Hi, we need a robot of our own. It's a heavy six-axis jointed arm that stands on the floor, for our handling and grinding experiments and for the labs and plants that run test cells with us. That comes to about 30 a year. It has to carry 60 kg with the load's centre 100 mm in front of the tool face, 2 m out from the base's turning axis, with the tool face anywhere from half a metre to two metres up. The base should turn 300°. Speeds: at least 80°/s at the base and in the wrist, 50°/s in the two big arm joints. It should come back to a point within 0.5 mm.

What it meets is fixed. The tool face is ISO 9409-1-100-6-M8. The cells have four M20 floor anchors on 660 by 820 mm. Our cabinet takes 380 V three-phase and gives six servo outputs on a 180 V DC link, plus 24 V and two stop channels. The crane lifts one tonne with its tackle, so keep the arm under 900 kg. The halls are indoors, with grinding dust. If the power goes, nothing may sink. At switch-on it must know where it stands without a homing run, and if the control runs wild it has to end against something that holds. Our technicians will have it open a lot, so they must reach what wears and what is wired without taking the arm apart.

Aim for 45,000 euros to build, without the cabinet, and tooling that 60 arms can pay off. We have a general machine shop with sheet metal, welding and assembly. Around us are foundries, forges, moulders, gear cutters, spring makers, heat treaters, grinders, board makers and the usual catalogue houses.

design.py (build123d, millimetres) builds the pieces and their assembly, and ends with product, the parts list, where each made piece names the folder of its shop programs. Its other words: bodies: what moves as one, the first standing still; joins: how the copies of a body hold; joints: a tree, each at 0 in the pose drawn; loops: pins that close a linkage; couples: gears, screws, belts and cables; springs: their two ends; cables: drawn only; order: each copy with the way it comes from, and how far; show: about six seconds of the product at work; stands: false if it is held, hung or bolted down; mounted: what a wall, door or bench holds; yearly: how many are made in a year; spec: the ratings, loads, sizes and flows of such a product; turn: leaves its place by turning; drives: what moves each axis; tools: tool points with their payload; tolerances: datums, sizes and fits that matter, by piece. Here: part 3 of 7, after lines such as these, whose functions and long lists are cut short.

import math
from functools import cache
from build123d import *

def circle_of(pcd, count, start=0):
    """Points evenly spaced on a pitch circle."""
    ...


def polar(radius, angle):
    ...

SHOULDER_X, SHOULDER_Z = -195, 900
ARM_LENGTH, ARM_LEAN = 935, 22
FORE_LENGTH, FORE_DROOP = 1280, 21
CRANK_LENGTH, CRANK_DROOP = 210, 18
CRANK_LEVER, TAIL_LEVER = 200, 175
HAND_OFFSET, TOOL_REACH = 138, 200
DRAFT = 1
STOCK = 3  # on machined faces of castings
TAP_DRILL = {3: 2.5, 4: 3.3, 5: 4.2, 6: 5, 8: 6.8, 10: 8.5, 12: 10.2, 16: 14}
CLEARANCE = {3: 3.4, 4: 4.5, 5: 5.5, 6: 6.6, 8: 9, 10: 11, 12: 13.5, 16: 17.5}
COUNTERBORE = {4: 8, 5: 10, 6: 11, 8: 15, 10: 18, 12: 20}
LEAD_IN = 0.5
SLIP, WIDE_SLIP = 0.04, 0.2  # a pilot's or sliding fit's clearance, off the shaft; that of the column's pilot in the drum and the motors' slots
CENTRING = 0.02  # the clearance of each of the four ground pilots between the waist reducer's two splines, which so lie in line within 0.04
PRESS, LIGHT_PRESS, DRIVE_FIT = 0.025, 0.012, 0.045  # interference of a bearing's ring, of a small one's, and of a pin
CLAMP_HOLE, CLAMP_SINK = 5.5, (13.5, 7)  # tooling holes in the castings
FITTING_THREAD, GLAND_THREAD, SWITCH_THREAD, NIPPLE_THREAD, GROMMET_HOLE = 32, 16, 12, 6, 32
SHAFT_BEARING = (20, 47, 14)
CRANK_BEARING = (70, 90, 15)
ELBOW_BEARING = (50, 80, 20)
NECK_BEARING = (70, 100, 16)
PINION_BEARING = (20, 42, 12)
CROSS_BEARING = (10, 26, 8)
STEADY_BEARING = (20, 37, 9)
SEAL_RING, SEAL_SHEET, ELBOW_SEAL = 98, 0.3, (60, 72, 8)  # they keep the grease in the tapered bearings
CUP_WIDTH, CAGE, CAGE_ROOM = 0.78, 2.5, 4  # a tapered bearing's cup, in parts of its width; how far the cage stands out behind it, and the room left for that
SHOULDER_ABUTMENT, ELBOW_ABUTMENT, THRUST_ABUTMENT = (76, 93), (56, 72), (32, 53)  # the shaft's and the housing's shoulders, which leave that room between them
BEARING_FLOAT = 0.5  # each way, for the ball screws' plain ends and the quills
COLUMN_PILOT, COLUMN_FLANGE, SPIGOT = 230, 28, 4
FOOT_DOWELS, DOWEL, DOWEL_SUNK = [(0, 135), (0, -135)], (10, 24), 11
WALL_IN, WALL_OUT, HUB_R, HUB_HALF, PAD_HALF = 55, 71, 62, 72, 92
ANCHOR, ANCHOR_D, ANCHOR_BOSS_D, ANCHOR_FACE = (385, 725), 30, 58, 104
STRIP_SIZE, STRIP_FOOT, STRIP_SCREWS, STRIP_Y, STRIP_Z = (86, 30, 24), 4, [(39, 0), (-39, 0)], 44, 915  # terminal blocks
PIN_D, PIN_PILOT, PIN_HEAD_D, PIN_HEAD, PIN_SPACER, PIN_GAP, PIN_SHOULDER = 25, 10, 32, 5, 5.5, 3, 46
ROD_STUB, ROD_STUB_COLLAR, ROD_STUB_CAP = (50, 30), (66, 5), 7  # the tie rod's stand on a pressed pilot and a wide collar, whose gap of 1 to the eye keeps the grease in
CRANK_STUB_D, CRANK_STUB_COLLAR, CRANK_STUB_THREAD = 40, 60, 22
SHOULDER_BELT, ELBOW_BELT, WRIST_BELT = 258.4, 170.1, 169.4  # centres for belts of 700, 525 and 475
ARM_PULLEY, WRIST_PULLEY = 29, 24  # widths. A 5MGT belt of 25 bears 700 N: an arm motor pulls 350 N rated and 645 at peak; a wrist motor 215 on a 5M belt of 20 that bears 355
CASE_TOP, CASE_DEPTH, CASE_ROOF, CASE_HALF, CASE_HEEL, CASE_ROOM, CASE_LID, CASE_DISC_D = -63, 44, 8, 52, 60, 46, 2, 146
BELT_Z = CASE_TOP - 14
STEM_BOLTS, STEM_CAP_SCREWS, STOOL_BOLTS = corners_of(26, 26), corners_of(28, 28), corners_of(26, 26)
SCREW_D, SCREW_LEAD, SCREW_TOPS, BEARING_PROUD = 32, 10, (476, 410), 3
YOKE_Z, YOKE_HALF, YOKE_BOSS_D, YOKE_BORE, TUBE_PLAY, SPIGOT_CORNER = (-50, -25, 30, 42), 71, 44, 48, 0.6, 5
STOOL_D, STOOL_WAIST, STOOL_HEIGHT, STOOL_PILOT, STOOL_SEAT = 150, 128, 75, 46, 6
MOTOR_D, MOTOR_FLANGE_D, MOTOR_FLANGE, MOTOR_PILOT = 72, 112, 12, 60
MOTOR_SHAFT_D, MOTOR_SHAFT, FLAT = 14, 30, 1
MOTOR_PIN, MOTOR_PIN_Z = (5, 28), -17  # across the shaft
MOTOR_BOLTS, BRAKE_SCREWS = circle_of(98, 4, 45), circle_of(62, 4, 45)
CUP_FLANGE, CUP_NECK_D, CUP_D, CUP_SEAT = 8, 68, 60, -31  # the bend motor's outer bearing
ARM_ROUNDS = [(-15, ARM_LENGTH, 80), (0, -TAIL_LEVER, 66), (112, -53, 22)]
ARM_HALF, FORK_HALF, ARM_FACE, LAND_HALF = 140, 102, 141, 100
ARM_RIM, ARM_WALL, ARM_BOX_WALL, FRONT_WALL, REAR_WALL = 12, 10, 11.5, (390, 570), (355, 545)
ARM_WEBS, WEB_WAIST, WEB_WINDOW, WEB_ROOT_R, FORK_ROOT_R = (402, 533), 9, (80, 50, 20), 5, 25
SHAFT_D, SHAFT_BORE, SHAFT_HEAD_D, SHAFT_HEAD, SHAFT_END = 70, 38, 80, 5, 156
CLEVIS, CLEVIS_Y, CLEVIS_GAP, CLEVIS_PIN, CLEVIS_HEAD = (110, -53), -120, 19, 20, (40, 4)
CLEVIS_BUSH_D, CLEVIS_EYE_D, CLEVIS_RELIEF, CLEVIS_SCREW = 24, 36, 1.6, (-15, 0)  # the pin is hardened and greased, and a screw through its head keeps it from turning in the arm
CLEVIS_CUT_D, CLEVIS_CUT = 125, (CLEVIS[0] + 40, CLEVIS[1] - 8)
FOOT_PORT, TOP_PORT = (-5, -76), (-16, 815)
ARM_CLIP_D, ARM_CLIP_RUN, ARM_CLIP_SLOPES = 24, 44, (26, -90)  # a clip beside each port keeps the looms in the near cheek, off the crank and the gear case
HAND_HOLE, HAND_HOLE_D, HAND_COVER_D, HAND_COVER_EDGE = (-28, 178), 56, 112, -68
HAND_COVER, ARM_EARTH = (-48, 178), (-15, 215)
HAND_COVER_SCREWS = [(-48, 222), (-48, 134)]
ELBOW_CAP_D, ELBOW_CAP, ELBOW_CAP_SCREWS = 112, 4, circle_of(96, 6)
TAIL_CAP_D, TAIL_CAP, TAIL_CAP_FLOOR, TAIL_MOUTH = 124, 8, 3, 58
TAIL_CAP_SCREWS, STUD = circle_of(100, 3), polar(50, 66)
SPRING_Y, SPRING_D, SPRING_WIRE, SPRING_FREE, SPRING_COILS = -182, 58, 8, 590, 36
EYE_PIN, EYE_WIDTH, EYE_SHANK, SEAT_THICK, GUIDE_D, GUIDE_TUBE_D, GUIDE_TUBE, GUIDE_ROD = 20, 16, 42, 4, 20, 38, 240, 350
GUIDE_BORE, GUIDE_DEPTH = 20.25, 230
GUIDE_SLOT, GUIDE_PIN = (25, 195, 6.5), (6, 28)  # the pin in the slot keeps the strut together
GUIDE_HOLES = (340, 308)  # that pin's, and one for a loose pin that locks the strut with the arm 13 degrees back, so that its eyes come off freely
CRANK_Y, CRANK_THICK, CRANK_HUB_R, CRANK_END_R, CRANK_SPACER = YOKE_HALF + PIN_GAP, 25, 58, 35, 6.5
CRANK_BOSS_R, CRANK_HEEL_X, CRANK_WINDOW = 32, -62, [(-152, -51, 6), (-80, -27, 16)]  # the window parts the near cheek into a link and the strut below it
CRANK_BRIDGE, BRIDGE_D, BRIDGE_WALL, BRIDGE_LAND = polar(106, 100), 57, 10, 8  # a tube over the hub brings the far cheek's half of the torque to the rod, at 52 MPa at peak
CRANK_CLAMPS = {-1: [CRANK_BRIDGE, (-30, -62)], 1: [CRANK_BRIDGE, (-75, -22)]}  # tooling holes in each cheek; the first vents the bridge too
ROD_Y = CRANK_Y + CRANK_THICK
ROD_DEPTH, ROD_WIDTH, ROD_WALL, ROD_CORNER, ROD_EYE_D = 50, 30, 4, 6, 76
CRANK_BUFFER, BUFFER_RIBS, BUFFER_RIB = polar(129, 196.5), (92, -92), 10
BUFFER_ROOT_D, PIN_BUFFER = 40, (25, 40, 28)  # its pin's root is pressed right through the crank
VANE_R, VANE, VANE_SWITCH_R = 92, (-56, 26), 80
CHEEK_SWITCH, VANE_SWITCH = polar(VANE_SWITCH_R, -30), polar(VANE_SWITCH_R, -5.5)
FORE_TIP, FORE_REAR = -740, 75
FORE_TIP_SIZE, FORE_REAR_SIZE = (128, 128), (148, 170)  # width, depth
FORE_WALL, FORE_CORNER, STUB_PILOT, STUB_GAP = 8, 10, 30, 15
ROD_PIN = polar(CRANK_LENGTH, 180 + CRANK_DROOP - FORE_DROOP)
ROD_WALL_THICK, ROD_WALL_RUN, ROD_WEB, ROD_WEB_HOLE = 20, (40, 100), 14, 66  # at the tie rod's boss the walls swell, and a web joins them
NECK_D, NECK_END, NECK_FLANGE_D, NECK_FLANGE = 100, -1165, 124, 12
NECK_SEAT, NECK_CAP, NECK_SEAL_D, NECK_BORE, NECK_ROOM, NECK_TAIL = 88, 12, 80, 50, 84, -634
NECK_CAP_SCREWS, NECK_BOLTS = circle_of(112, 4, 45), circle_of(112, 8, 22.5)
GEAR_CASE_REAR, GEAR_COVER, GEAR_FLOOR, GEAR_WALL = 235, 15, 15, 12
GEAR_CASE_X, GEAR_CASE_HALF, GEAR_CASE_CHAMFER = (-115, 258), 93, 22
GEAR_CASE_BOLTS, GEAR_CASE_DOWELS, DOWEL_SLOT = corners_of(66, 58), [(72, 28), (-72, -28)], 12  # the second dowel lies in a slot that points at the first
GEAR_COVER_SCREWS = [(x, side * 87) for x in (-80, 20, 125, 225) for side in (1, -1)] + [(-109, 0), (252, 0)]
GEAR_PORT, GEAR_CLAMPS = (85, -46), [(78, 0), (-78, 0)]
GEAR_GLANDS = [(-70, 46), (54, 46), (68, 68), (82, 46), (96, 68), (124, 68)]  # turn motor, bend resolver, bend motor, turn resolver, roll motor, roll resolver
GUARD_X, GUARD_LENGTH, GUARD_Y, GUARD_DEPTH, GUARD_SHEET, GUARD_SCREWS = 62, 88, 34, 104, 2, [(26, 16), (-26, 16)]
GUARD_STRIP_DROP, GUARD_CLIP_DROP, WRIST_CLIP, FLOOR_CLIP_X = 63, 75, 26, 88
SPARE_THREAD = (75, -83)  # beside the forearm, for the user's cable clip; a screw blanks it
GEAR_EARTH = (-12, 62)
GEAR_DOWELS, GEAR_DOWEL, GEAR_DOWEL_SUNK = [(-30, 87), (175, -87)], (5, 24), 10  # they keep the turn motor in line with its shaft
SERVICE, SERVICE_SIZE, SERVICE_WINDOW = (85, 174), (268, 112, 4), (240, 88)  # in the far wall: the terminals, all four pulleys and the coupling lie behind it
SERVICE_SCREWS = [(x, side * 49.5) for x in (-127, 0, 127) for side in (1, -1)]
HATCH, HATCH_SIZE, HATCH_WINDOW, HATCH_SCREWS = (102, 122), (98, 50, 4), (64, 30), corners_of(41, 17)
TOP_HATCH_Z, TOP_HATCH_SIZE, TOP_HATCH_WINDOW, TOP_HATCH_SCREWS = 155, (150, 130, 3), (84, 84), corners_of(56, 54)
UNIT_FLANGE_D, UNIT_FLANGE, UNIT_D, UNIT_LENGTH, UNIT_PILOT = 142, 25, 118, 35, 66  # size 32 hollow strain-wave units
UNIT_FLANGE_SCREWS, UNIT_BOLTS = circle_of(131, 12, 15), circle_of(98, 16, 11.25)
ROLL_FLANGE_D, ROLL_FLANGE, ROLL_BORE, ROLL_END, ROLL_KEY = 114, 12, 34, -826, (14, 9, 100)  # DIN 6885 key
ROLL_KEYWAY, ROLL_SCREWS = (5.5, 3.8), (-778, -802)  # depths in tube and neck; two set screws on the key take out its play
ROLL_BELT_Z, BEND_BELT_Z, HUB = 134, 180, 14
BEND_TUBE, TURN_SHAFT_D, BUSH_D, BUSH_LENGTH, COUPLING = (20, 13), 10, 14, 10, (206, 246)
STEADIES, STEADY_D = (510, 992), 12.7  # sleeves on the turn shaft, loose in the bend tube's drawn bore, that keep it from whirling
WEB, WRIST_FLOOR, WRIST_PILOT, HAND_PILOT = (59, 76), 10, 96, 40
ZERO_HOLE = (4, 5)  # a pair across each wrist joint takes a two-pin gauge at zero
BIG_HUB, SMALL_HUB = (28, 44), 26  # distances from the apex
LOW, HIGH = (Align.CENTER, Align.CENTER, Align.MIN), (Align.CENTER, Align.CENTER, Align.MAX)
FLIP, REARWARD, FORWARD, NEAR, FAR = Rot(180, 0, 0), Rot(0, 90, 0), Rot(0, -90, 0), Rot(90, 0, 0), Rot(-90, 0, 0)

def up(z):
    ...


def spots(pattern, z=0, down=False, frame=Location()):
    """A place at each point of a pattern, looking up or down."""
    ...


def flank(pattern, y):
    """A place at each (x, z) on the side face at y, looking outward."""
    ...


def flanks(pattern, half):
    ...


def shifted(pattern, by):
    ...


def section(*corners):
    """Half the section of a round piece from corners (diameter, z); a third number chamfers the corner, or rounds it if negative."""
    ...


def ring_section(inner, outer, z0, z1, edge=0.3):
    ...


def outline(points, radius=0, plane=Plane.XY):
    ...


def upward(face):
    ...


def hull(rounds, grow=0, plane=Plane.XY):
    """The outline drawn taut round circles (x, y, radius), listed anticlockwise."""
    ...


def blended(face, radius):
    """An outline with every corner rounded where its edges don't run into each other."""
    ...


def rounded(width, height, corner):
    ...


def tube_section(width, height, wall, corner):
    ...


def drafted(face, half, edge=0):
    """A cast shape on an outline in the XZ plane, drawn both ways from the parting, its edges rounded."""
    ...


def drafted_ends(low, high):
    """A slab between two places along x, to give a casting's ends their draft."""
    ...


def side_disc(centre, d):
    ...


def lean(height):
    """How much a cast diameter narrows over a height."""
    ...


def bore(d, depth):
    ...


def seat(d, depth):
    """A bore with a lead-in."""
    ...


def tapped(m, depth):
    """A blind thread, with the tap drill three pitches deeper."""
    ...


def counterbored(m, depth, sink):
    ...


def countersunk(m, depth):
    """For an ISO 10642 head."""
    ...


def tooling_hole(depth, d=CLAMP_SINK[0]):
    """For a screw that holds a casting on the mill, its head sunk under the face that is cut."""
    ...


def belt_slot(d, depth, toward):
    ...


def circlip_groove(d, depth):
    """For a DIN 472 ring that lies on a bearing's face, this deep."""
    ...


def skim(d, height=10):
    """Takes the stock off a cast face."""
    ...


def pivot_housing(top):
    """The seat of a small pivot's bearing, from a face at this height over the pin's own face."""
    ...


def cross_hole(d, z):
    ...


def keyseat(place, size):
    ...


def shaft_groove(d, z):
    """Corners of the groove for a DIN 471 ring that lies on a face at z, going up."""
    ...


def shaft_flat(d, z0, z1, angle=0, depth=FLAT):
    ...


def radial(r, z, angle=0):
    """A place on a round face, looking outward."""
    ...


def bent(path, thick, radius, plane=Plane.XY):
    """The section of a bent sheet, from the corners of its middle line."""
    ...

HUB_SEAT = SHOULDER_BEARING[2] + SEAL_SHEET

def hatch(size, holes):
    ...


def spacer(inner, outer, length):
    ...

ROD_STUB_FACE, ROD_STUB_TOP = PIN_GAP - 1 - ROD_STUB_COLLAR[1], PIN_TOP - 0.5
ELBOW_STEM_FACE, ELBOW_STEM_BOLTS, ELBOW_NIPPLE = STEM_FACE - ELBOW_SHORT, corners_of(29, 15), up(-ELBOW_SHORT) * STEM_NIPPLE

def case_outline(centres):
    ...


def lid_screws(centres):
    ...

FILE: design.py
def belt_case(centres, bolts):
    """Its top face at z = 0, open below."""
    with BuildPart() as case:
        extrude(case_outline(centres), -CASE_DEPTH)
        with BuildSketch(Plane.XY.offset(-CASE_DEPTH)):
            with Locations((-centres / 2, 0)):
                SlotCenterToCenter(centres, 2 * CASE_ROOM)
        extrude(amount=CASE_DEPTH - CASE_ROOF, mode=Mode.SUBTRACT)
        seat(SHAFT_BEARING[1], BEARING_PROUD + BEARING_FLOAT)
        bore(38, CASE_ROOF)
        with Locations(bolts):
            bore(CLEARANCE[8], CASE_ROOF)
        with Locations((-centres, 0)):
            belt_slot(STOOL_PILOT + WIDE_SLIP, CASE_ROOF, 1)
            with Locations(STOOL_BOLTS):
                belt_slot(CLEARANCE[6], CASE_ROOF, 1)
        with Locations(spots(lid_screws(centres), -CASE_DEPTH, True)):
            tapped(4, 10)
    return case.part


def belt_lid(centres):
    with BuildPart() as lid:
        extrude(case_outline(centres), CASE_LID)
        with Locations(spots(lid_screws(centres), CASE_LID)):
            bore(CLEARANCE[4], CASE_LID)
    return lid.part


def make_shoulder_belt_case():
    return belt_case(SHOULDER_BELT, STEM_BOLTS)


def make_elbow_belt_case():
    return belt_case(ELBOW_BELT, ELBOW_STEM_BOLTS)


def make_shoulder_belt_lid():
    return belt_lid(SHOULDER_BELT)


def make_elbow_belt_lid():
    return belt_lid(ELBOW_BELT)


def make_stool():
    """Stands between a motor and its belt. The pulley's bearing floats in an H7 seat, since the motor's own bearings locate the shaft."""
    top, pilot, ring, floor = STOOL_HEIGHT, STOOL_PILOT - SLIP, SHAFT_BEARING[1], STOOL_SEAT - BEARING_FLOAT
    with BuildPart() as stool:
        revolve(section((38, -SPIGOT), (pilot, -SPIGOT, LEAD_IN), (pilot, 0), (STOOL_WAIST, 0, 1), (STOOL_WAIST, top - 30), (STOOL_D, top - 30, 1), (STOOL_D, top, 2), (MOTOR_PILOT, top, LEAD_IN),
                        (MOTOR_PILOT, STOOL_SEAT + 16), (ring, STOOL_SEAT + 16, LEAD_IN), (ring, floor), (38, floor)), Axis.Z)
        with Locations(spots(STOOL_BOLTS, down=True)):
            tapped(6, 15)
        with Locations(spots(MOTOR_BOLTS, top)):
            tapped(6, 16)
    return stool.part


def make_bend_cup():  # centred on the bend motor, it takes the motor's screws behind their slots and carries the pulley's bearing
    """From the motor's face. The bearing floats in an H7 bore."""
    flange, low, ring = -GEAR_COVER - CUP_FLANGE, CUP_SEAT - SHAFT_BEARING[2], SHAFT_BEARING[1]
    with BuildPart() as cup:
        revolve(section((ring, low, LEAD_IN), (CUP_D, low, 1), (CUP_D, flange), (MOTOR_FLANGE_D, flange, 1), (MOTOR_FLANGE_D, -GEAR_COVER, LEAD_IN), (CUP_NECK_D, -GEAR_COVER), (CUP_NECK_D, -0.5, LEAD_IN),
                        (MOTOR_PILOT, -0.5, LEAD_IN), (MOTOR_PILOT, -5), (ring, -5, LEAD_IN)), Axis.Z)
        with Locations(spots(MOTOR_BOLTS, -GEAR_COVER)):
            bore(6, CUP_FLANGE)
    return cup.part


# A quill lengthens a motor's shaft through a bearing and right through its pulley. From the motor's face: its bearing's shoulder, its pulley's shoulder, its pulley's width
QUILL_D, QUILL_TOP, QUILL_KEY = 28, -5, (5, 5, 18)
STOOL_COLLAR = STOOL_SEAT + SHAFT_BEARING[2] - STOOL_HEIGHT
ARM_QUILL = (STOOL_COLLAR, BELT_Z - CASE_TOP - STOOL_HEIGHT, ARM_PULLEY)
ROLL_QUILL = (STOOL_COLLAR, FORE_REAR - STOOL_HEIGHT - ROLL_BELT_Z, WRIST_PULLEY)
BEND_QUILL = (CUP_SEAT, BEND_BELT_Z + WRIST_PULLEY - GEAR_CASE_REAR - GEAR_COVER, WRIST_PULLEY)
QUILL_SOCKET = MOTOR_SHAFT + QUILL_TOP + 1


def quill_flat(shoulder, width):
    return (shoulder - width / 2 - 6, shoulder - width / 2 + 6)


def quill_key_seat(shoulder, width):
    return radial(MOTOR_SHAFT_D / 2 - 3, shoulder - width / 2, 180)


def quill(collar, shoulder, width):
    d, journal = SHAFT_BEARING[0] + LIGHT_PRESS, collar - SHAFT_BEARING[2] - 1
    shank = [(18, shoulder, LEAD_IN), (18, journal)] if shoulder < journal else []
    with BuildPart() as shaft:
        revolve(section((0, shoulder - width), (MOTOR_SHAFT_D, shoulder - width, LEAD_IN), (MOTOR_SHAFT_D, shoulder), *shank, (d, journal, LEAD_IN), (d, collar), (QUILL_D, collar), (QUILL_D, QUILL_TOP, LEAD_IN), (0, QUILL_TOP)), Axis.Z)
        with Locations((0, 0, QUILL_TOP)):
            seat(MOTOR_SHAFT_D, QUILL_SOCKET)
        cross_hole(MOTOR_PIN[0], MOTOR_PIN_Z)
        shaft_flat(MOTOR_SHAFT_D, *quill_flat(shoulder, width))
        keyseat(quill_key_seat(shoulder, width), QUILL_KEY)
    return shaft.part


def make_quill():
    return quill(*ARM_QUILL)


def make_roll_quill():
    return quill(*ROLL_QUILL)


def make_bend_quill():
    return quill(*BEND_QUILL)


# Lower arm

ELBOW, TAIL = (0, ARM_LENGTH), (0, -TAIL_LEVER)
ARM_PADS = [((0, 0), 96), (ELBOW, ELBOW_CAP_D + 4), (TAIL, TAIL_CAP_D + 2)]
TAIL_BOSS_D, TAIL_SEAT, LAND_D, LAND_FACE_D = 78, 28, 84, 92
ARM_CORED = [((0, 0), SHAFT_D - 4), (ELBOW, ELBOW_BEARING[1] - 14), (TAIL, PIN_SHOULDER - 4)]
ARM_CLAMPS = shifted([polar(50, 180), polar(50, 300)], TAIL) + shifted(circle_of(98, 2, 30), ELBOW)
ARM_CLIPS = [Pos(x, ARM_WALL - ARM_HALF, z) * FAR * Rot(0, 0, 180 - slope) * Pos(-ARM_CLIP_RUN, 0) for (x, z), slope in zip((FOOT_PORT, TOP_PORT), ARM_CLIP_SLOPES)]
ARM_CLIP_HOLES = [clip * Pos(0, -ARM_CLIP_D / 2 - 6, -ARM_WALL) * FLIP for clip in ARM_CLIPS]


@cache
def arm_outside():
    with BuildPart() as arm:
        add(drafted(hull(ARM_ROUNDS, 1, Plane.XZ), ARM_HALF, 4))
        add([drafted(side_disc(centre, d + lean(ARM_HALF)), ARM_FACE + STOCK) for centre, d in ARM_PADS])
    return arm.part


def cheek_pocket(bosses):
    with BuildSketch() as pocket:
        add(hull(ARM_ROUNDS, -ARM_RIM))
        for centre, d in bosses:
            with Locations(centre):
                Circle(d / 2, mode=Mode.SUBTRACT)
    return Plane.XZ * pocket.faces().sort_by(SortBy.AREA)[-1]


def bays(face, web):
    """An outline in the XZ plane, parted by the webs and rounded at their roots."""
    with BuildSketch() as parted:
        add(FAR * face)
        with Locations([(0, z) for z in ARM_WEBS]):
            Rectangle(2 * ARM_HALF, web, mode=Mode.SUBTRACT)
        fillet(parted.vertices().filter_by_position(Axis.Y, FRONT_WALL[0], REAR_WALL[1]), WEB_ROOT_R)
    return [Plane.XZ * bay for bay in parted.faces()]


@cache
def arm_room():
    """Both forks, the box between them and the pockets in the cheeks, with the core's prints."""
    (width, depth, corner), boxed = WEB_WINDOW, REAR_WALL[1] - FRONT_WALL[0]
    with BuildSketch() as forks:
        add(hull(ARM_ROUNDS, 28))
        for (low, high), x in ((FRONT_WALL, -110), (REAR_WALL, 110)):
            with Locations((x, (low + high) / 2)):
                Rectangle(160, high - low, mode=Mode.SUBTRACT)
    with BuildPart() as room:
        add(drafted(Plane.XZ * upward(forks.face()), FORK_HALF, FORK_ROOT_R))
        with Locations((0, 0, FRONT_WALL[0])):
            Box(2 * ARM_HALF, 2 * ARM_HALF, boxed, align=LOW, mode=Mode.SUBTRACT)
        add([drafted(bay, FORK_HALF) for bay in bays(hull(ARM_ROUNDS, 1 - ARM_BOX_WALL, Plane.XZ), WEB_WAIST)])  # the box's inside follows the draft, so that its walls are evenly thick
        extrude(bays(cheek_pocket([*ARM_PADS, (CLEVIS, 84)]), ARM_WALL), ARM_HALF - ARM_WALL, dir=(0, -1, 0))
        extrude(bays(cheek_pocket(ARM_PADS), ARM_WALL), ARM_HALF - ARM_WALL, dir=(0, 1, 0))
        with BuildSketch(Plane.XY.offset(FRONT_WALL[0])):
            with Locations([(0, side * (ARM_HALF - ARM_WALL)) for side in (1, -1)]):
                RectangleRounded(width, 2 * depth, corner)
            Rectangle(2 * ARM_HALF, 2 * (ARM_HALF - ARM_WALL), mode=Mode.INTERSECT)
        extrude(amount=boxed)
        with Locations(flank([(0, z) for z in BUFFER_RIBS], FORK_HALF)):
            Box(2 * ARM_HALF, BUFFER_RIB, ARM_HALF - FORK_HALF, align=LOW, mode=Mode.SUBTRACT)
        with Locations(flanks([(0, 0)], LAND_HALF - STOCK)):
            Cone(LAND_D / 2, LAND_D / 2 + 3, 6, align=LOW, mode=Mode.SUBTRACT)
        with Locations(flanks([TAIL], YOKE_HALF + PIN_GAP)):
            Cone(TAIL_BOSS_D / 2, TAIL_BOSS_D / 2 + 3, 30, align=LOW, mode=Mode.SUBTRACT)
        add([drafted(side_disc(centre, d), ARM_FACE + 30) for centre, d in ARM_CORED])
        with Locations(flank([CLEVIS_CUT], CLEVIS_Y - CLEVIS_GAP / 2)):
            Cylinder(CLEVIS_CUT_D / 2, CLEVIS_GAP, align=HIGH)
    return room.part


ELBOW_SEAT = ARM_FACE - ROD_Y - STUB_GAP


def make_lower_arm():
    with BuildPart() as arm:
        add(arm_outside())
        add(arm_room(), mode=Mode.SUBTRACT)
        for centre, d in ARM_PADS:
            with Locations(flanks([centre], ARM_FACE)):
                skim(d + 10)
        with Locations(flanks([(0, 0)], ARM_FACE)):
            seat(SHAFT_D, 50)
        with Locations(flanks([(0, 0)], LAND_HALF)):
            bore(LAND_FACE_D, 10)
        with Locations(flanks([ELBOW], ARM_FACE)):
            seat(ELBOW_BEARING[1] - PRESS, ELBOW_SEAT)
            bore(ELBOW_ABUTMENT[1], 50)
            with Locations(ELBOW_CAP_SCREWS):
                tapped(5, 12)
        with Locations(flanks([TAIL], ARM_FACE)):
            seat(TAIL_MOUTH, ARM_FACE - YOKE_HALF - TAIL_SEAT)
        with Locations(flanks([TAIL], YOKE_HALF + TAIL_SEAT)):
            pivot_housing(TAIL_SEAT)
        with Locations(flanks(shifted(TAIL_CAP_SCREWS, TAIL), ARM_FACE)):
            tapped(6, 14)
        with Locations(flank(shifted([STUD], TAIL), -ARM_FACE)):
            tapped(12, 24)
        with Locations(flank([FOOT_PORT, TOP_PORT], -ARM_HALF)):
            bore(FITTING_THREAD, ARM_WALL + 1)
        with Locations(flank([CHEEK_SWITCH], ARM_HALF)):
            bore(SWITCH_THREAD, ARM_WALL + 1)
        with Locations(flank([HAND_HOLE], -ARM_HALF)):
            bore(HAND_HOLE_D, ARM_WALL + 1)
        with Locations(flank([*HAND_COVER_SCREWS, ARM_EARTH], -ARM_HALF)):
            bore(5, ARM_WALL + 1)
        with Locations(ARM_CLIP_HOLES):
            bore(3, ARM_WALL + 1)
        with Locations(flanks(ARM_CLAMPS, ARM_FACE)):
            tooling_hole(ARM_FACE - FORK_HALF + 1)
        with Locations(flank([CLEVIS], -ARM_HALF)):
            bore(CLEVIS_PIN, ARM_HALF - FORK_HALF + 1)
            with Locations(CLEVIS_SCREW):
                bore(4, ARM_HALF + CLEVIS_Y)
    return arm.part


CLEVIS_GREASE = radial(CLEVIS_PIN / 2, -ARM_HALF - CLEVIS_Y, 90)  # between the loaded side and the slack one


def clevis_pin_blank(stock=0):
    d, (head_d, head), end, neck = CLEVIS_PIN - CENTRING + stock, CLEVIS_HEAD, FORK_HALF - ARM_HALF, CLEVIS_PIN - 1
    with BuildPart() as blank:
        revolve(section((0, end), (d, end, 1 + stock / 2), (d, -CLEVIS_RELIEF), (neck, -CLEVIS_RELIEF), (neck, 0), (head_d, 0), (head_d, head, LEAD_IN), (0, head)), Axis.Z)
    return blank.part


def make_clevis_pin():
    head = CLEVIS_HEAD[1]
    with BuildPart() as pin:
        add(clevis_pin_blank())
        with Locations((0, 0, head)):
            bore(NIPPLE_THREAD, 7)
            bore(TAP_DRILL[NIPPLE_THREAD], head - CLEVIS_GREASE.position.Z + 3)
            with Locations(CLEVIS_SCREW):
                bore(CLEARANCE[4], head)
        with Locations(CLEVIS_GREASE):
            bore(3, CLEVIS_PIN / 2)
    return pin.part


def make_hand_hole_cover():
    with BuildPart() as cover:
        with BuildSketch():
            with Locations(HAND_COVER):
                Circle(HAND_COVER_D / 2)
            with Locations((HAND_COVER_EDGE, HAND_COVER[1])):
                Rectangle(HAND_COVER_D, 2 * HAND_COVER_D, align=(Align.MAX, Align.CENTER), mode=Mode.SUBTRACT)
            with Locations(HAND_COVER_SCREWS):
                Circle(CLEARANCE[5] / 2, mode=Mode.SUBTRACT)
        extrude(amount=2)
    return cover.part


def make_shoulder_shaft():
    """Its head at +z; the other end is threaded M70 x 2."""
    head, d = ARM_FACE + SHAFT_HEAD, SHAFT_D - 0.01
    with BuildPart() as shaft:
        revolve(section((SHAFT_BORE, -SHAFT_END), (SHAFT_D, -SHAFT_END, 1.5), (SHAFT_D, -ARM_FACE + 2), (SHAFT_D - 3, -ARM_FACE + 2), (SHAFT_D - 3, -ARM_FACE + 6), (d, -ARM_FACE + 6, LEAD_IN),
                        (d, ARM_FACE), (SHAFT_HEAD_D, ARM_FACE), (SHAFT_HEAD_D, head, 1), (SHAFT_BORE, head, 1)), Axis.Z)
    return shaft.part


def make_shoulder_spacer():  # faced to fill the fork
    return spacer(SHAFT_D + 0.1, 76, CRANK_SPACER)


SLEEVE_HALF = HUB_HALF - HUB_SEAT


def make_shoulder_sleeve():  # faced to set the preload of the tapered bearings; its belly lies in the hub until the shaft's chamfer lifts it
    d, length, end, neck = SHAFT_D + 0.1, 2 * SLEEVE_HALF, SHOULDER_ABUTMENT[0], CAGE_ROOM + 1
    with BuildPart() as sleeve:
        revolve(section((d, 0, 1), (end, 0), (end, neck), (83, neck + 4), (83, length - neck - 4), (end, length - neck), (end, length), (d, length, 1)), Axis.Z)
    return sleeve.part


CRANK_DRIVE_PIN, CRANK_ROD_PIN = (-CRANK_LEVER, 0), polar(CRANK_LENGTH, 180 + CRANK_DROOP)
CRANK_SEAT = CRANK_Y + CRANK_THICK - HUB_HALF - CRANK_SPACER


def crank_outline(side):
    hub, drive, rod, knee = (0, 0, CRANK_HUB_R), (*CRANK_DRIVE_PIN, CRANK_END_R), (*CRANK_ROD_PIN, CRANK_BOSS_R), (*CRANK_BUFFER, CRANK_BOSS_R)
    with BuildSketch() as sketch:
        add(hull([hub, (*CRANK_BRIDGE, BRIDGE_D / 2 + BRIDGE_LAND)]))
        if side < 0:
            add([hull([drive, rod]), hull([rod, (CRANK_HEEL_X, *rod[1:]), hub])])
        else:
            add([hull([drive, knee]), hull([knee, (0, 0, CRANK_BEARING[1] / 2)])])
            with BuildLine():
                vane = CenterArc((0, 0), VANE_R, VANE[0], VANE[1] - VANE[0])
                Polyline(vane @ 1, (0, 0), vane @ 0)
            make_face()
    return blended(sketch.face(), 4 if side > 0 else 6)


def make_crank(side):
    """One cheek of the welded crank. Lies as cut, its outer face up; side -1 is the near one."""
    pin, root = (CRANK_BUFFER, BUFFER_ROOT_D) if side > 0 else (CRANK_ROD_PIN, CRANK_STUB_D)
    with BuildPart() as crank:
        extrude(crank_outline(side), CRANK_THICK, dir=(0, 0, 1))
        with Locations((0, 0, CRANK_THICK)):
            seat(CRANK_BEARING[1], CRANK_SEAT)
            bore(CRANK_BEARING[1] - 6, CRANK_THICK)
            circlip_groove(CRANK_BEARING[1], CRANK_SEAT - CRANK_BEARING[2])
            with Locations(CRANK_DRIVE_PIN):
                pivot_housing(PIN_GAP + CRANK_THICK)
            with Locations(pin):
                seat(root, CRANK_THICK)
            with Locations(CRANK_CLAMPS[side]):
                bore(CLAMP_HOLE, CRANK_THICK)
        if side > 0:
            mirror(about=Plane.XZ, mode=Mode.REPLACE)
        else:
            extrude(hull(CRANK_WINDOW), CRANK_THICK, mode=Mode.SUBTRACT)
    return crank.part


def make_near_crank():
    return make_crank(-1)


def make_far_crank():
    return make_crank(1)


def make_crank_bridge():
    with BuildPart() as tube:
        revolve(ring_section(BRIDGE_D - 2 * BRIDGE_WALL, BRIDGE_D, -CRANK_Y, CRANK_Y, 0), Axis.Z)
    return tube.part


def make_rod_tube():
    """Along x from the lower eye's centre, its ends hollowed to the eyes."""
    with BuildPart() as tube:
        extrude(Plane.YZ * tube_section(ROD_DEPTH, ROD_WIDTH, ROD_WALL, ROD_CORNER), ARM_LENGTH)
        with Locations((0, 0), (ARM_LENGTH, 0)):
            Cylinder(ROD_EYE_D / 2, 2 * ROD_WIDTH, mode=Mode.SUBTRACT)
    return tube.part


ROD_EYE_TOP = PIN_GAP + ROD_WIDTH


def rod_eye_blank():
    with BuildPart() as blank:
        revolve(section((PIN_SHOULDER, PIN_GAP), (ROD_EYE_D, PIN_GAP, LEAD_IN), (ROD_EYE_D, ROD_EYE_TOP, LEAD_IN), (PIN_SHOULDER, ROD_EYE_TOP)), Axis.Z)
    return blank.part


def make_rod_eye():
    with BuildPart() as eye:
        add(rod_eye_blank())
        with Locations((0, 0, ROD_EYE_TOP)):
            pivot_housing(ROD_EYE_TOP)
    return eye.part


STUB_TOP, STUB_HEAD = STUB_GAP + ELBOW_BEARING[2], 5


def make_elbow_stub():
    d, top = ELBOW_BEARING[0], STUB_TOP + STUB_HEAD
    with BuildPart() as stub:
        revolve(section((0, -STUB_PILOT), (d, -STUB_PILOT, 1), (d, STUB_TOP), (d + 9, STUB_TOP), (d + 9, top, LEAD_IN), (0, top)), Axis.Z)
        with Locations((0, 0, top)):
            counterbored(12, top + STUB_PILOT, 13)
    return stub.part


def make_elbow_spacer():  # faced to set the preload of the tapered bearings; the seal runs on it
    d, land, step = ELBOW_BEARING[0] + 0.1, ELBOW_SEAL[0], STUB_GAP - CAGE_ROOM
    with BuildPart() as ring:
        revolve(section((d, 0, 0.3), (land, 0, 0.3), (land, step, LEAD_IN), (ELBOW_ABUTMENT[0], step), (ELBOW_ABUTMENT[0], STUB_GAP, 0.3), (d, STUB_GAP, 0.3)), Axis.Z)
    return ring.part


ELBOW_CAP_DEPTH = 6  # its spigot stops short of the rollers


def make_elbow_cap():
    d, depth = ELBOW_BEARING[1] - 0.1, ELBOW_CAP_DEPTH
    with BuildPart() as cap:
        revolve(section((0, 0), (d - 10, 0), (d - 10, -depth), (d, -depth, LEAD_IN), (d, 0), (ELBOW_CAP_D, 0), (ELBOW_CAP_D, ELBOW_CAP, 1), (0, ELBOW_CAP)), Axis.Z)
        with Locations(spots(ELBOW_CAP_SCREWS, ELBOW_CAP)):
            bore(CLEARANCE[5], ELBOW_CAP)
        with Locations((0, 0, ELBOW_CAP)):
            bore(NIPPLE_THREAD, ELBOW_CAP)
    return cap.part


def tail_cap(studded):
    d = TAIL_MOUTH - 0.1
    with BuildPart() as cap:
        revolve(section((0, -SPIGOT), (d, -SPIGOT, LEAD_IN), (d, 0), (TAIL_CAP_D, 0), (TAIL_CAP_D, TAIL_CAP, 1), (78, TAIL_CAP, 1), (78, TAIL_CAP_FLOOR), (0, TAIL_CAP_FLOOR)), Axis.Z)
        with Locations(spots(TAIL_CAP_SCREWS, TAIL_CAP)):
            countersunk(6, TAIL_CAP)
        if studded:
            with Locations(spots([STUD], TAIL_CAP)):
                bore(CLEARANCE[12], TAIL_CAP)
    return cap.part


def make_spring_cap():
    return tail_cap(True)


def make_tail_cap():
    return tail_cap(False)


# Balancers

STUD_COLLAR = -SPRING_Y - EYE_WIDTH / 2 - 0.2 - ARM_FACE - TAIL_CAP


def make_spring_stud():
    """A stepped sleeve that one screw holds on the tail."""
    d, top = EYE_PIN - SLIP, STUD_COLLAR + EYE_WIDTH + 0.4
    with BuildPart() as stud:
        revolve(section((CLEARANCE[12], 0), (24, 0, LEAD_IN), (24, STUD_COLLAR), (d, STUD_COLLAR), (d, top, LEAD_IN), (CLEARANCE[12], top)), Axis.Z)
    return stud.part


ANCHOR_COLLAR = -CLEVIS_Y - EYE_WIDTH / 2 - 0.2 - ANCHOR_FACE
ANCHOR_END = -SPRING_Y + EYE_WIDTH / 2 + 0.2 - ANCHOR_FACE
ANCHOR_SLEEVE = CLEVIS_Y - SPRING_Y - EYE_WIDTH - 0.4


def make_anchor_pin():  # pressed in with retaining compound
    d = EYE_PIN - SLIP
    with BuildPart() as pin:
        revolve(section((0, -34), (ANCHOR_D + DRIVE_FIT, -34, 1), (ANCHOR_D + DRIVE_FIT, 0), (42, 0), (42, ANCHOR_COLLAR, LEAD_IN), (d, ANCHOR_COLLAR), (d, ANCHOR_END, LEAD_IN), (0, ANCHOR_END)), Axis.Z)
        with Locations((0, 0, ANCHOR_END)):
            tapped(8, 18)
    return pin.part


def make_anchor_sleeve():
    return spacer(EYE_PIN + 0.1, 42, ANCHOR_SLEEVE)


def make_anchor_cap():
    with BuildPart() as cap:
        revolve(section((0, 0), (64, 0, LEAD_IN), (64, 12, 2), (0, 12)), Axis.Z)
        with Locations((0, 0, 12)):
            countersunk(8, 12)
    return cap.part


GUIDE_STUD = SEAT_THICK + 18
GUIDE_END = [(0, -GUIDE_STUD), (12, -GUIDE_STUD, 1.2), (12, -SEAT_THICK - 3), (9.4, -SEAT_THICK - 3), (9.4, 0.5 - SEAT_THICK), (14, 0.5 - SEAT_THICK), (14, 0)]  # M12 with its relief, for an eye
GUIDE_ROD_SECTION = [*GUIDE_END, (GUIDE_D, 0), (GUIDE_D, GUIDE_ROD, 1), (0, GUIDE_ROD)]
GUIDE_TUBE_SECTION = [*GUIDE_END, (GUIDE_TUBE_D, 0), (GUIDE_TUBE_D, GUIDE_TUBE, 3), (GUIDE_BORE, GUIDE_TUBE, LEAD_IN), (GUIDE_BORE, GUIDE_TUBE - GUIDE_DEPTH), (0, GUIDE_TUBE - GUIDE_DEPTH)]
GUIDE_HOLE_PLACES = flank([(0, z) for z in GUIDE_HOLES], GUIDE_D / 2)
GUIDE_SLOT_PLACE = Pos(0, GUIDE_TUBE_D / 2, (GUIDE_SLOT[0] + GUIDE_SLOT[1]) / 2) * FAR * Rot(0, 0, 90)


def make_guide_rod():
    with BuildPart() as rod:
        revolve(section(*GUIDE_ROD_SECTION), Axis.Z)
        with Locations(GUIDE_HOLE_PLACES):
            bore(GUIDE_PIN[0], GUIDE_D)
    return rod.part


def make_guide_tube():
    with BuildPart() as tube:
        revolve(section(*GUIDE_TUBE_SECTION), Axis.Z)
        with BuildSketch(GUIDE_SLOT_PLACE):
            SlotOverall(GUIDE_SLOT[1] - GUIDE_SLOT[0], GUIDE_SLOT[2])
        extrude(amount=-GUIDE_TUBE_D / 2, mode=Mode.SUBTRACT)
    return tube.part


def make_spring_seat():
    with BuildPart() as disc:
        revolve(ring_section(14.2, SPRING_D + 2, 0, SEAT_THICK, 0), Axis.Z)
    return disc.part


SPRING_FRONT = Pos(SHOULDER_X, SPRING_Y, SHOULDER_Z) * Rot(0, -ARM_LEAN, 0) * Pos(STUD[0], 0, STUD[1] - TAIL_LEVER)
SPRING_SPAN = (Vector(ANCHOR[0], SPRING_Y, ANCHOR[1]) - SPRING_FRONT.position).length
SPRING_LENGTH = SPRING_SPAN - 2 * (EYE_SHANK + SEAT_THICK)


def make_balance_spring():
    with BuildPart() as spring:
        revolve(ring_section(SPRING_D - 2 * SPRING_WIRE, SPRING_D, 0, SPRING_LENGTH, 0), Axis.Z)
    return spring.part


# Forearm

def fore_section(x, inset=0):
    """The forearm's outline across x, with draft on top and bottom."""
    t = (x - FORE_TIP) / (FORE_REAR - FORE_TIP)
    y, z = [(a + (b - a) * t) / 2 - inset for a, b in zip(FORE_TIP_SIZE, FORE_REAR_SIZE)]
    ridge = z + lean(y) / 2 + 0.2
    with BuildSketch() as sketch:
        Polygon((y, -z), (y, z), (0, ridge), (-y, z), (-y, -z), (0, -ridge), align=None)
        fillet(sketch.vertices().filter_by(lambda v: abs(v.X) > 1), FORE_CORNER)
    return Plane.YZ.offset(x) * sketch.face()


ELBOW_BOSS_D, ELBOW_BOSS_IN, ROD_BOSS_D, ROD_FACE = 84, 36, 72, ROD_Y + ROD_STUB_FACE
ROD_BOSS = [(0, 62), (122, 62), (84, 76, -15), (ROD_BOSS_D, ROD_FACE + STOCK), (0, ROD_FACE + STOCK)]  # it flares into the wall, behind the rod's eye
FORE_CLAMPS = [(-30, 48), (-30, -48), (-400, 30), (-400, -30)]
DOWEL_DEPTH, DOWEL_SLOT_PLACE = DOWEL[1] - DOWEL_SUNK + 1, Pos(FORE_REAR, 0, 0) * REARWARD * Location(GEAR_CASE_DOWELS[1], math.degrees(math.atan2(*GEAR_CASE_DOWELS[0][::-1])))


@cache
def forearm_outside():
    with BuildPart() as forearm:
        loft([fore_section(FORE_TIP - 2 * STOCK), fore_section(FORE_REAR + 2 * STOCK)], ruled=True)
        add(drafted_ends(FORE_TIP - STOCK - 1, FORE_REAR + STOCK + 1), mode=Mode.INTERSECT)
        add(drafted(side_disc((0, 0), ELBOW_BOSS_D + lean(ROD_Y)), ROD_Y + STOCK))
        with Locations(Pos(ROD_PIN[0], 0, ROD_PIN[1]) * NEAR):
            add(Solid.revolve(section(*ROD_BOSS), 360, Axis.Z))
        with Locations(flanks([(0, 0)], ROD_Y + STOCK)):
            Cone(ELBOW_BEARING[0] / 2 - 5, ELBOW_BEARING[0] / 2 - STOCK, STUB_PILOT, align=HIGH, mode=Mode.SUBTRACT)
    return forearm.part

@cache
def forearm_room():
    front, rear, nose, tail = FORE_TIP + NECK_SEAT + 8, FORE_REAR - 32, NECK_BEARING[1] - 12, UNIT_D - 2 * STOCK
    (thick, thin), x = ROD_WALL_RUN, ROD_PIN[0]
    walls = [(front, FORE_WALL), (x - thin, FORE_WALL), (x - thick, ROD_WALL_THICK), (x + thick, ROD_WALL_THICK), (x + thin, FORE_WALL), (rear, FORE_WALL)]
    with BuildPart() as room:
        loft([fore_section(*wall) for wall in walls], ruled=True)
        with Locations(Pos(x, 0, 0) * REARWARD):
            add(Solid.revolve(section((ROD_WEB_HOLE, -ROD_WEB / 2, -4), (200, -ROD_WEB), (200, ROD_WEB), (ROD_WEB_HOLE, ROD_WEB / 2, -4)), 360, Axis.Z), mode=Mode.SUBTRACT)
        with Locations(Pos(FORE_TIP - 50, 0, 0) * REARWARD):
            Cylinder(nose / 2, NECK_SEAT + 60, align=LOW)
        with Locations(Pos(FORE_REAR + 50, 0, 0) * REARWARD):
            Cylinder(tail / 2, 84, align=HIGH)
        with Locations(flanks([(0, 0)], ELBOW_BOSS_IN)):
            Cone(ELBOW_BOSS_D / 2 - 16, ELBOW_BOSS_D / 2 - 6, 40, align=LOW, mode=Mode.SUBTRACT)
    return room.part


def make_forearm():
    with BuildPart() as forearm:
        add(forearm_outside())
        add(forearm_room(), mode=Mode.SUBTRACT)
        with Locations(Pos(FORE_TIP, 0, 0) * FORWARD):
            skim(240)
            seat(NECK_BEARING[1], NECK_SEAT)
            bore(NECK_BEARING[1] - 6, NECK_SEAT + 9)
            with Locations(NECK_CAP_SCREWS):
                tapped(6, 15)
        with Locations(Pos(FORE_REAR, 0, 0) * REARWARD):
            skim(260)
            seat(UNIT_D + 1, 33)
            with Locations(GEAR_CASE_BOLTS):
                tapped(10, 23)
            with Locations(GEAR_CASE_DOWELS[0]):
                bore(DOWEL[0], DOWEL_DEPTH)
        with BuildSketch(DOWEL_SLOT_PLACE):
            SlotOverall(DOWEL_SLOT, DOWEL[0])
        extrude(amount=-DOWEL_DEPTH, mode=Mode.SUBTRACT)
        with Locations(flanks([(0, 0)], ROD_Y)):
            skim(100)
            seat(ELBOW_BEARING[0], STUB_PILOT + 1)
            tapped(12, STUB_PILOT + 24)
        with Locations(flank([ROD_PIN], -ROD_FACE)):
            skim(100)
            seat(ROD_STUB[0], ROD_STUB[1] + 1)
            tapped(10, ROD_STUB[1] + 20)
        with Locations(flanks(FORE_CLAMPS, FORE_REAR_SIZE[0] / 2)):
            bore(CLAMP_HOLE, 2 * FORE_WALL)
    return forearm.part


def gear_case_outline(inset=0):
    (top, bottom), half, c = GEAR_CASE_X, GEAR_CASE_HALF - inset, GEAR_CASE_CHAMFER - 0.6 * inset
    top, bottom = top + inset, bottom - inset
    return outline([(top, c - half), (top + c, -half), (bottom - c, -half), (bottom, c - half), (bottom, half - c), (bottom - c, half), (top + c, half), (top, half - c)], 8)


GEAR_FLOOR_Z, GEAR_RIM = FORE_REAR + GEAR_FLOOR, GEAR_CASE_REAR + STOCK
HATCH_FACE = Pos(HATCH[0], lean(GEAR_RIM - HATCH[1]) / 2 - GEAR_CASE_HALF, HATCH[1]) * Rot(DRAFT, 0, 0) * NEAR
TOP_HATCH_FACE = Pos(GEAR_CASE_X[0] + lean(GEAR_RIM - TOP_HATCH_Z) / 2, 0, TOP_HATCH_Z) * Rot(0, -DRAFT, 0) * FORWARD
GUARDS = [Pos(GUARD_X, 0, GEAR_CASE_REAR) * Rot(0, 0, angle) for angle in (0, 180)]
GUARD_PATH = [(4, -GUARD_SHEET / 2), (GUARD_Y - GUARD_SHEET / 2, -GUARD_SHEET / 2), (GUARD_Y - GUARD_SHEET / 2, -GUARD_DEPTH)]
GUARD_STRIP, GUARD_CLIP = Pos(0, GUARD_Y, -GUARD_STRIP_DROP) * FAR, Pos(GUARD_X - GEAR_PORT[0], GUARD_Y, -GUARD_CLIP_DROP) * FAR * Rot(0, 0, 90)
FLOOR_CLIP, WRIST_CLIP_SCREW = Pos(FLOOR_CLIP_X, 0, GEAR_FLOOR_Z + STOCK) * Rot(0, 0, 90), Pos(0, -WRIST_CLIP / 2 - 6)
GUARD_HOLES = [place for guard in GUARDS for place in spots(GUARD_SCREWS, 0, True, guard)]
SERVICE_FACE = Pos(SERVICE[0], GEAR_CASE_HALF - lean(GEAR_RIM - SERVICE[1]) / 2, SERVICE[1]) * Rot(-DRAFT, 0, 0) * FAR
HATCHES = [(HATCH_FACE, HATCH_SIZE, HATCH_SCREWS), (SERVICE_FACE, SERVICE_SIZE, SERVICE_SCREWS), (TOP_HATCH_FACE, TOP_HATCH_SIZE, TOP_HATCH_SCREWS)]
HATCH_HOLES = [place for face, _, pattern in HATCHES for place in spots(pattern, frame=face)]


@cache
def gear_case_outside():
    with BuildPart() as case:
        extrude(gear_case_outline(), GEAR_RIM - FORE_REAR + STOCK, taper=DRAFT)
    return up(GEAR_RIM) * FLIP * case.part


@cache
def gear_case_room():
    with BuildPart() as room:
        extrude(-(up(GEAR_RIM) * gear_case_outline(GEAR_WALL)), GEAR_RIM - GEAR_FLOOR_Z - STOCK, taper=1.5)
        fillet(room.faces().sort_by(Axis.Z)[0].edges(), 3)
        extrude(up(GEAR_RIM) * gear_case_outline(GEAR_WALL), 40, taper=3)
        for face, window in ((HATCH_FACE, HATCH_WINDOW), (SERVICE_FACE, SERVICE_WINDOW), (TOP_HATCH_FACE, TOP_HATCH_WINDOW)):
            extrude(face * rounded(*window, 6), -GEAR_WALL - 5)
    return room.part


GEAR_FLOOR_FACES = [((0, 0), UNIT_FLANGE_D + 2), *((p, COUNTERBORE[10]) for p in GEAR_CASE_BOLTS), ((WRIST_BELT, 0), 96)]


def make_gear_case():
    with BuildPart() as case:
        add(gear_case_outside())
        add(gear_case_room(), mode=Mode.SUBTRACT)
        with Locations(Pos(0, 0, FORE_REAR) * FLIP):
            skim(600)
            seat(UNIT_D, GEAR_FLOOR + 5)
        with Locations(spots(GEAR_CASE_DOWELS, FORE_REAR, True)):
            bore(DOWEL[0], DOWEL_SUNK)
        with Locations(spots([(WRIST_BELT, 0)], FORE_REAR, True)):
            belt_slot(STOOL_PILOT + WIDE_SLIP, GEAR_FLOOR + 5, -1)
            with Locations(STOOL_BOLTS):
                belt_slot(CLEARANCE[6], GEAR_FLOOR, -1)
        with Locations((0, 0, GEAR_CASE_REAR)):
            skim(600)
            with Locations(GEAR_COVER_SCREWS):
                tapped(5, 13)
            with Locations(GEAR_DOWELS):
                bore(GEAR_DOWEL[0], GEAR_DOWEL_SUNK)
        for centre, d in GEAR_FLOOR_FACES:
            with Locations((*centre, GEAR_FLOOR_Z)):
                skim(d, 6)
        for pattern, d in ((UNIT_FLANGE_SCREWS, 5), (GEAR_CASE_BOLTS, CLEARANCE[10])):
            with Locations(spots(pattern, GEAR_FLOOR_Z)):
                bore(d, GEAR_FLOOR)
        with Locations(FLOOR_CLIP * WRIST_CLIP_SCREW):
            tapped(3, 8)
        with Locations(spots([SPARE_THREAD], FORE_REAR, True)):
            tapped(6, 12)
        with Locations(spots(GEAR_CLAMPS, FORE_REAR, True)):
            tooling_hole(GEAR_FLOOR + STOCK + 1)
        with Locations(HATCH_HOLES):
            bore(4, GEAR_WALL + 2)
    return case.part


def make_hatch():
    return hatch(HATCH_SIZE, HATCH_SCREWS)


def make_service_hatch():
    return hatch(SERVICE_SIZE, SERVICE_SCREWS)


def make_top_hatch():
    return hatch(TOP_HATCH_SIZE, TOP_HATCH_SCREWS)


def make_belt_guard():
    """Its flange lies under z = 0."""
    with BuildPart() as guard:
        extrude(bent(GUARD_PATH, GUARD_SHEET, GUARD_SHEET, Plane.YZ), GUARD_LENGTH / 2, both=True)
        with Locations(spots(GUARD_SCREWS)):
            bore(CLEARANCE[4], GUARD_SHEET)
        with Locations([*spots(STRIP_SCREWS, frame=GUARD_STRIP), GUARD_CLIP * WRIST_CLIP_SCREW]):
            bore(3, GUARD_SHEET)
    return guard.part


def make_gear_cover():
    with BuildPart() as cover:
        extrude(gear_case_outline(-1), GEAR_COVER)
        with Locations((0, 0, GEAR_COVER)):
            seat(MOTOR_PILOT, GEAR_COVER)
            with Locations(MOTOR_BOLTS):
                bore(6, GEAR_COVER)
        with Locations((WRIST_BELT, 0, GEAR_COVER)):
            belt_slot(CUP_NECK_D + WIDE_SLIP, GEAR_COVER, -1)
            with Locations(MOTOR_BOLTS):
                belt_slot(CLEARANCE[6], GEAR_COVER, -1)
        for pattern, d in ((GEAR_COVER_SCREWS, CLEARANCE[5]), (GEAR_DOWELS, GEAR_DOWEL[0]), ([GEAR_PORT], FITTING_THREAD), (GEAR_GLANDS, GLAND_THREAD)):
            with Locations(spots(pattern, GEAR_COVER)):
                bore(d, GEAR_COVER)
        with Locations([up(-GEAR_CASE_REAR) * place for place in GUARD_HOLES]):
            tapped(4, 10)
        with Locations(spots([GEAR_EARTH], down=True)):
            tapped(5, 10.5)
    return cover.part


ROLL_FACE = GEAR_FLOOR_Z - UNIT_LENGTH
KEY_SEAT = radial(NECK_BORE / 2 - ROLL_KEYWAY[0], ROLL_END + 11 + ROLL_KEY[2] / 2)


def roll_flange_section(stock=0):
    low, face, pilot = ROLL_FACE - ROLL_FLANGE, ROLL_FACE + stock, UNIT_PILOT - 2 * stock
    return section((NECK_BORE, low, LEAD_IN), (ROLL_FLANGE_D, low, 1), (ROLL_FLANGE_D, face, LEAD_IN + stock), (pilot, face, LEAD_IN + 2 * stock), (pilot, ROLL_FACE - 4), (NECK_BORE, ROLL_FACE - 4))


def make_roll_flange():
    with BuildPart() as flange:
        revolve(roll_flange_section(), Axis.Z)
        with Locations(spots(UNIT_BOLTS, ROLL_FACE)):
            bore(CLEARANCE[6], ROLL_FLANGE)
    return flange.part


ROLL_TUBE_D, ROLL_TOP = 51, ROLL_FACE - 4


def make_roll_tube():
    d, low, (_, steady, width) = NECK_BORE - 2 * SLIP, ROLL_FACE - ROLL_FLANGE, STEADY_BEARING
    with BuildPart() as tube:
        revolve(section((ROLL_BORE, ROLL_END + width), (steady - LIGHT_PRESS, ROLL_END + width), (steady - LIGHT_PRESS, ROLL_END, LEAD_IN),
                        (d, ROLL_END, 1), (d, NECK_TAIL + 6), (ROLL_TUBE_D, NECK_TAIL + 6), (ROLL_TUBE_D, low), (d, low), (d, ROLL_TOP, LEAD_IN), (ROLL_BORE, ROLL_TOP)), Axis.Z)
        keyseat(KEY_SEAT, ROLL_KEY)
    return tube.part


NECK_COLLAR, NECK_ROOM_END, KEYWAY_TO = FORE_TIP - NECK_CAP - 2, FORE_TIP - 95, NECK_BORE / 2 + ROLL_KEYWAY[1]
ROLL_SCREW_HOLES = [radial(NECK_D / 2, z) for z in ROLL_SCREWS]
NECK_ZERO, NECK_CAP_ZERO = radial(NECK_D / 2, FORE_TIP - NECK_CAP - 12, 90), radial(NECK_FLANGE_D / 2, NECK_CAP / 2, -90)


def make_neck():
    """Its tail is threaded M70 x 2."""
    d, stack, collar, flange = NECK_BEARING[0], FORE_TIP + NECK_SEAT, NECK_COLLAR, NECK_END + NECK_FLANGE
    with BuildPart() as neck:
        revolve(section((NECK_BORE, NECK_TAIL, 1), (d, NECK_TAIL, 1.5), (d, stack + 3), (d - 3, stack + 3), (d - 3, stack - 1), (d, stack - 1, LEAD_IN), (d, FORE_TIP), (NECK_SEAL_D, FORE_TIP, 1), (NECK_SEAL_D, collar),
                        (NECK_D, collar, 1), (NECK_D, flange), (NECK_FLANGE_D, flange, 1), (NECK_FLANGE_D, NECK_END, LEAD_IN), (WRIST_PILOT - SLIP, NECK_END), (WRIST_PILOT - SLIP, NECK_END - SPIGOT, LEAD_IN),
                        (NECK_ROOM, NECK_END - SPIGOT), (NECK_ROOM, NECK_ROOM_END), (NECK_BORE, NECK_ROOM_END)), Axis.Z)
        with Locations(spots(NECK_BOLTS, flange)):
            bore(CLEARANCE[6], NECK_FLANGE)
        with Locations((0, 0, NECK_TAIL)):
            Box(KEYWAY_TO, ROLL_KEY[0], NECK_TAIL - NECK_ROOM_END, align=(Align.MIN, Align.CENTER, Align.MAX), mode=Mode.SUBTRACT)
        with Locations(ROLL_SCREW_HOLES):
            bore(10, NECK_D / 2 - KEYWAY_TO)
        with Locations(NECK_ZERO):
            bore(*ZERO_HOLE)
    return neck.part


NECK_SPACER = NECK_SEAT - 2 * NECK_BEARING[2]


def make_neck_inner_spacer():  # faced to take the play out of the two bearings
    return spacer(NECK_BEARING[0] + 0.1, 79, NECK_SPACER)


def make_neck_outer_spacer():
    return spacer(92, NECK_BEARING[1] - 0.1, NECK_SPACER)


def make_neck_cap():
    with BuildPart() as cap:
        revolve(section((92, 0), (NECK_FLANGE_D, 0, LEAD_IN), (NECK_FLANGE_D, NECK_CAP, 1), (100, NECK_CAP, LEAD_IN), (100, 4), (92, 4)), Axis.Z)
        with Locations(spots(NECK_CAP_SCREWS, NECK_CAP)):
            bore(CLEARANCE[6], NECK_CAP)
        with Locations(NECK_CAP_ZERO):
            bore(*ZERO_HOLE)
    return cap.part


# Wrist shafts, along z from the wrist's centre

PINION_SEAT = WEB[0] + 3
PINION_BACK = PINION_SEAT + PINION_BEARING[2]
BEND_TUBE_END = FORE_LENGTH + BEND_BELT_Z + WRIST_PULLEY
TURN_SHAFT_Z = (9, FORE_LENGTH + GEAR_CASE_REAR + GEAR_COVER - MOTOR_SHAFT - 2)
TO_MOUTH = -90  # set screws in the wrist face its cover
BIG_SCREW_Z = 39
BEND_FLATS = {TO_MOUTH: BIG_HUB, -TO_MOUTH: (FORE_LENGTH + BEND_BELT_Z - HUB, BEND_TUBE_END)}  # they drive the flatted bores of gear and pulley
BUSH_SEATS = [Pos(0, 0, BIG_HUB[0]) * FLIP, Pos(0, 0, BEND_TUBE_END)]
TURN_FLAT = (TURN_SHAFT_Z[0], SMALL_HUB)


def make_bend_tube():
    (d, inner), start = BEND_TUBE, BIG_HUB[0]
    with BuildPart() as tube:
        revolve(section((inner, start), (d, start, LEAD_IN), *shaft_groove(d, PINION_BACK), (d, BEND_TUBE_END, LEAD_IN), (inner, BEND_TUBE_END)), Axis.Z)
        with Locations(BUSH_SEATS):
            seat(BUSH_D, BUSH_LENGTH)
        for angle, span in BEND_FLATS.items():
            shaft_flat(d, *span, angle)
    return tube.part


def make_turn_shaft():
    start, end = TURN_SHAFT_Z
    with BuildPart() as shaft:
        revolve(section((0, start), (TURN_SHAFT_D, start, LEAD_IN), (TURN_SHAFT_D, end, LEAD_IN), (0, end)), Axis.Z)
        shaft_flat(TURN_SHAFT_D, *TURN_FLAT, TO_MOUTH)
    return shaft.part


def make_steady_sleeve():
    with BuildPart() as sleeve:
        revolve(section((TURN_SHAFT_D + SLIP, 0), (STEADY_D, 0, LEAD_IN), (STEADY_D, BUSH_LENGTH, LEAD_IN), (TURN_SHAFT_D + SLIP, BUSH_LENGTH)), Axis.Z)
    return sleeve.part


CROSS_END = SMALL_HUB + CROSS_BEARING[2]
CROSS_FLATS = [(-CROSS_END, -TURN_SHAFT_Z[0]), (HAND_OFFSET + TURN_SHAFT_Z[0], HAND_OFFSET + CROSS_END)]
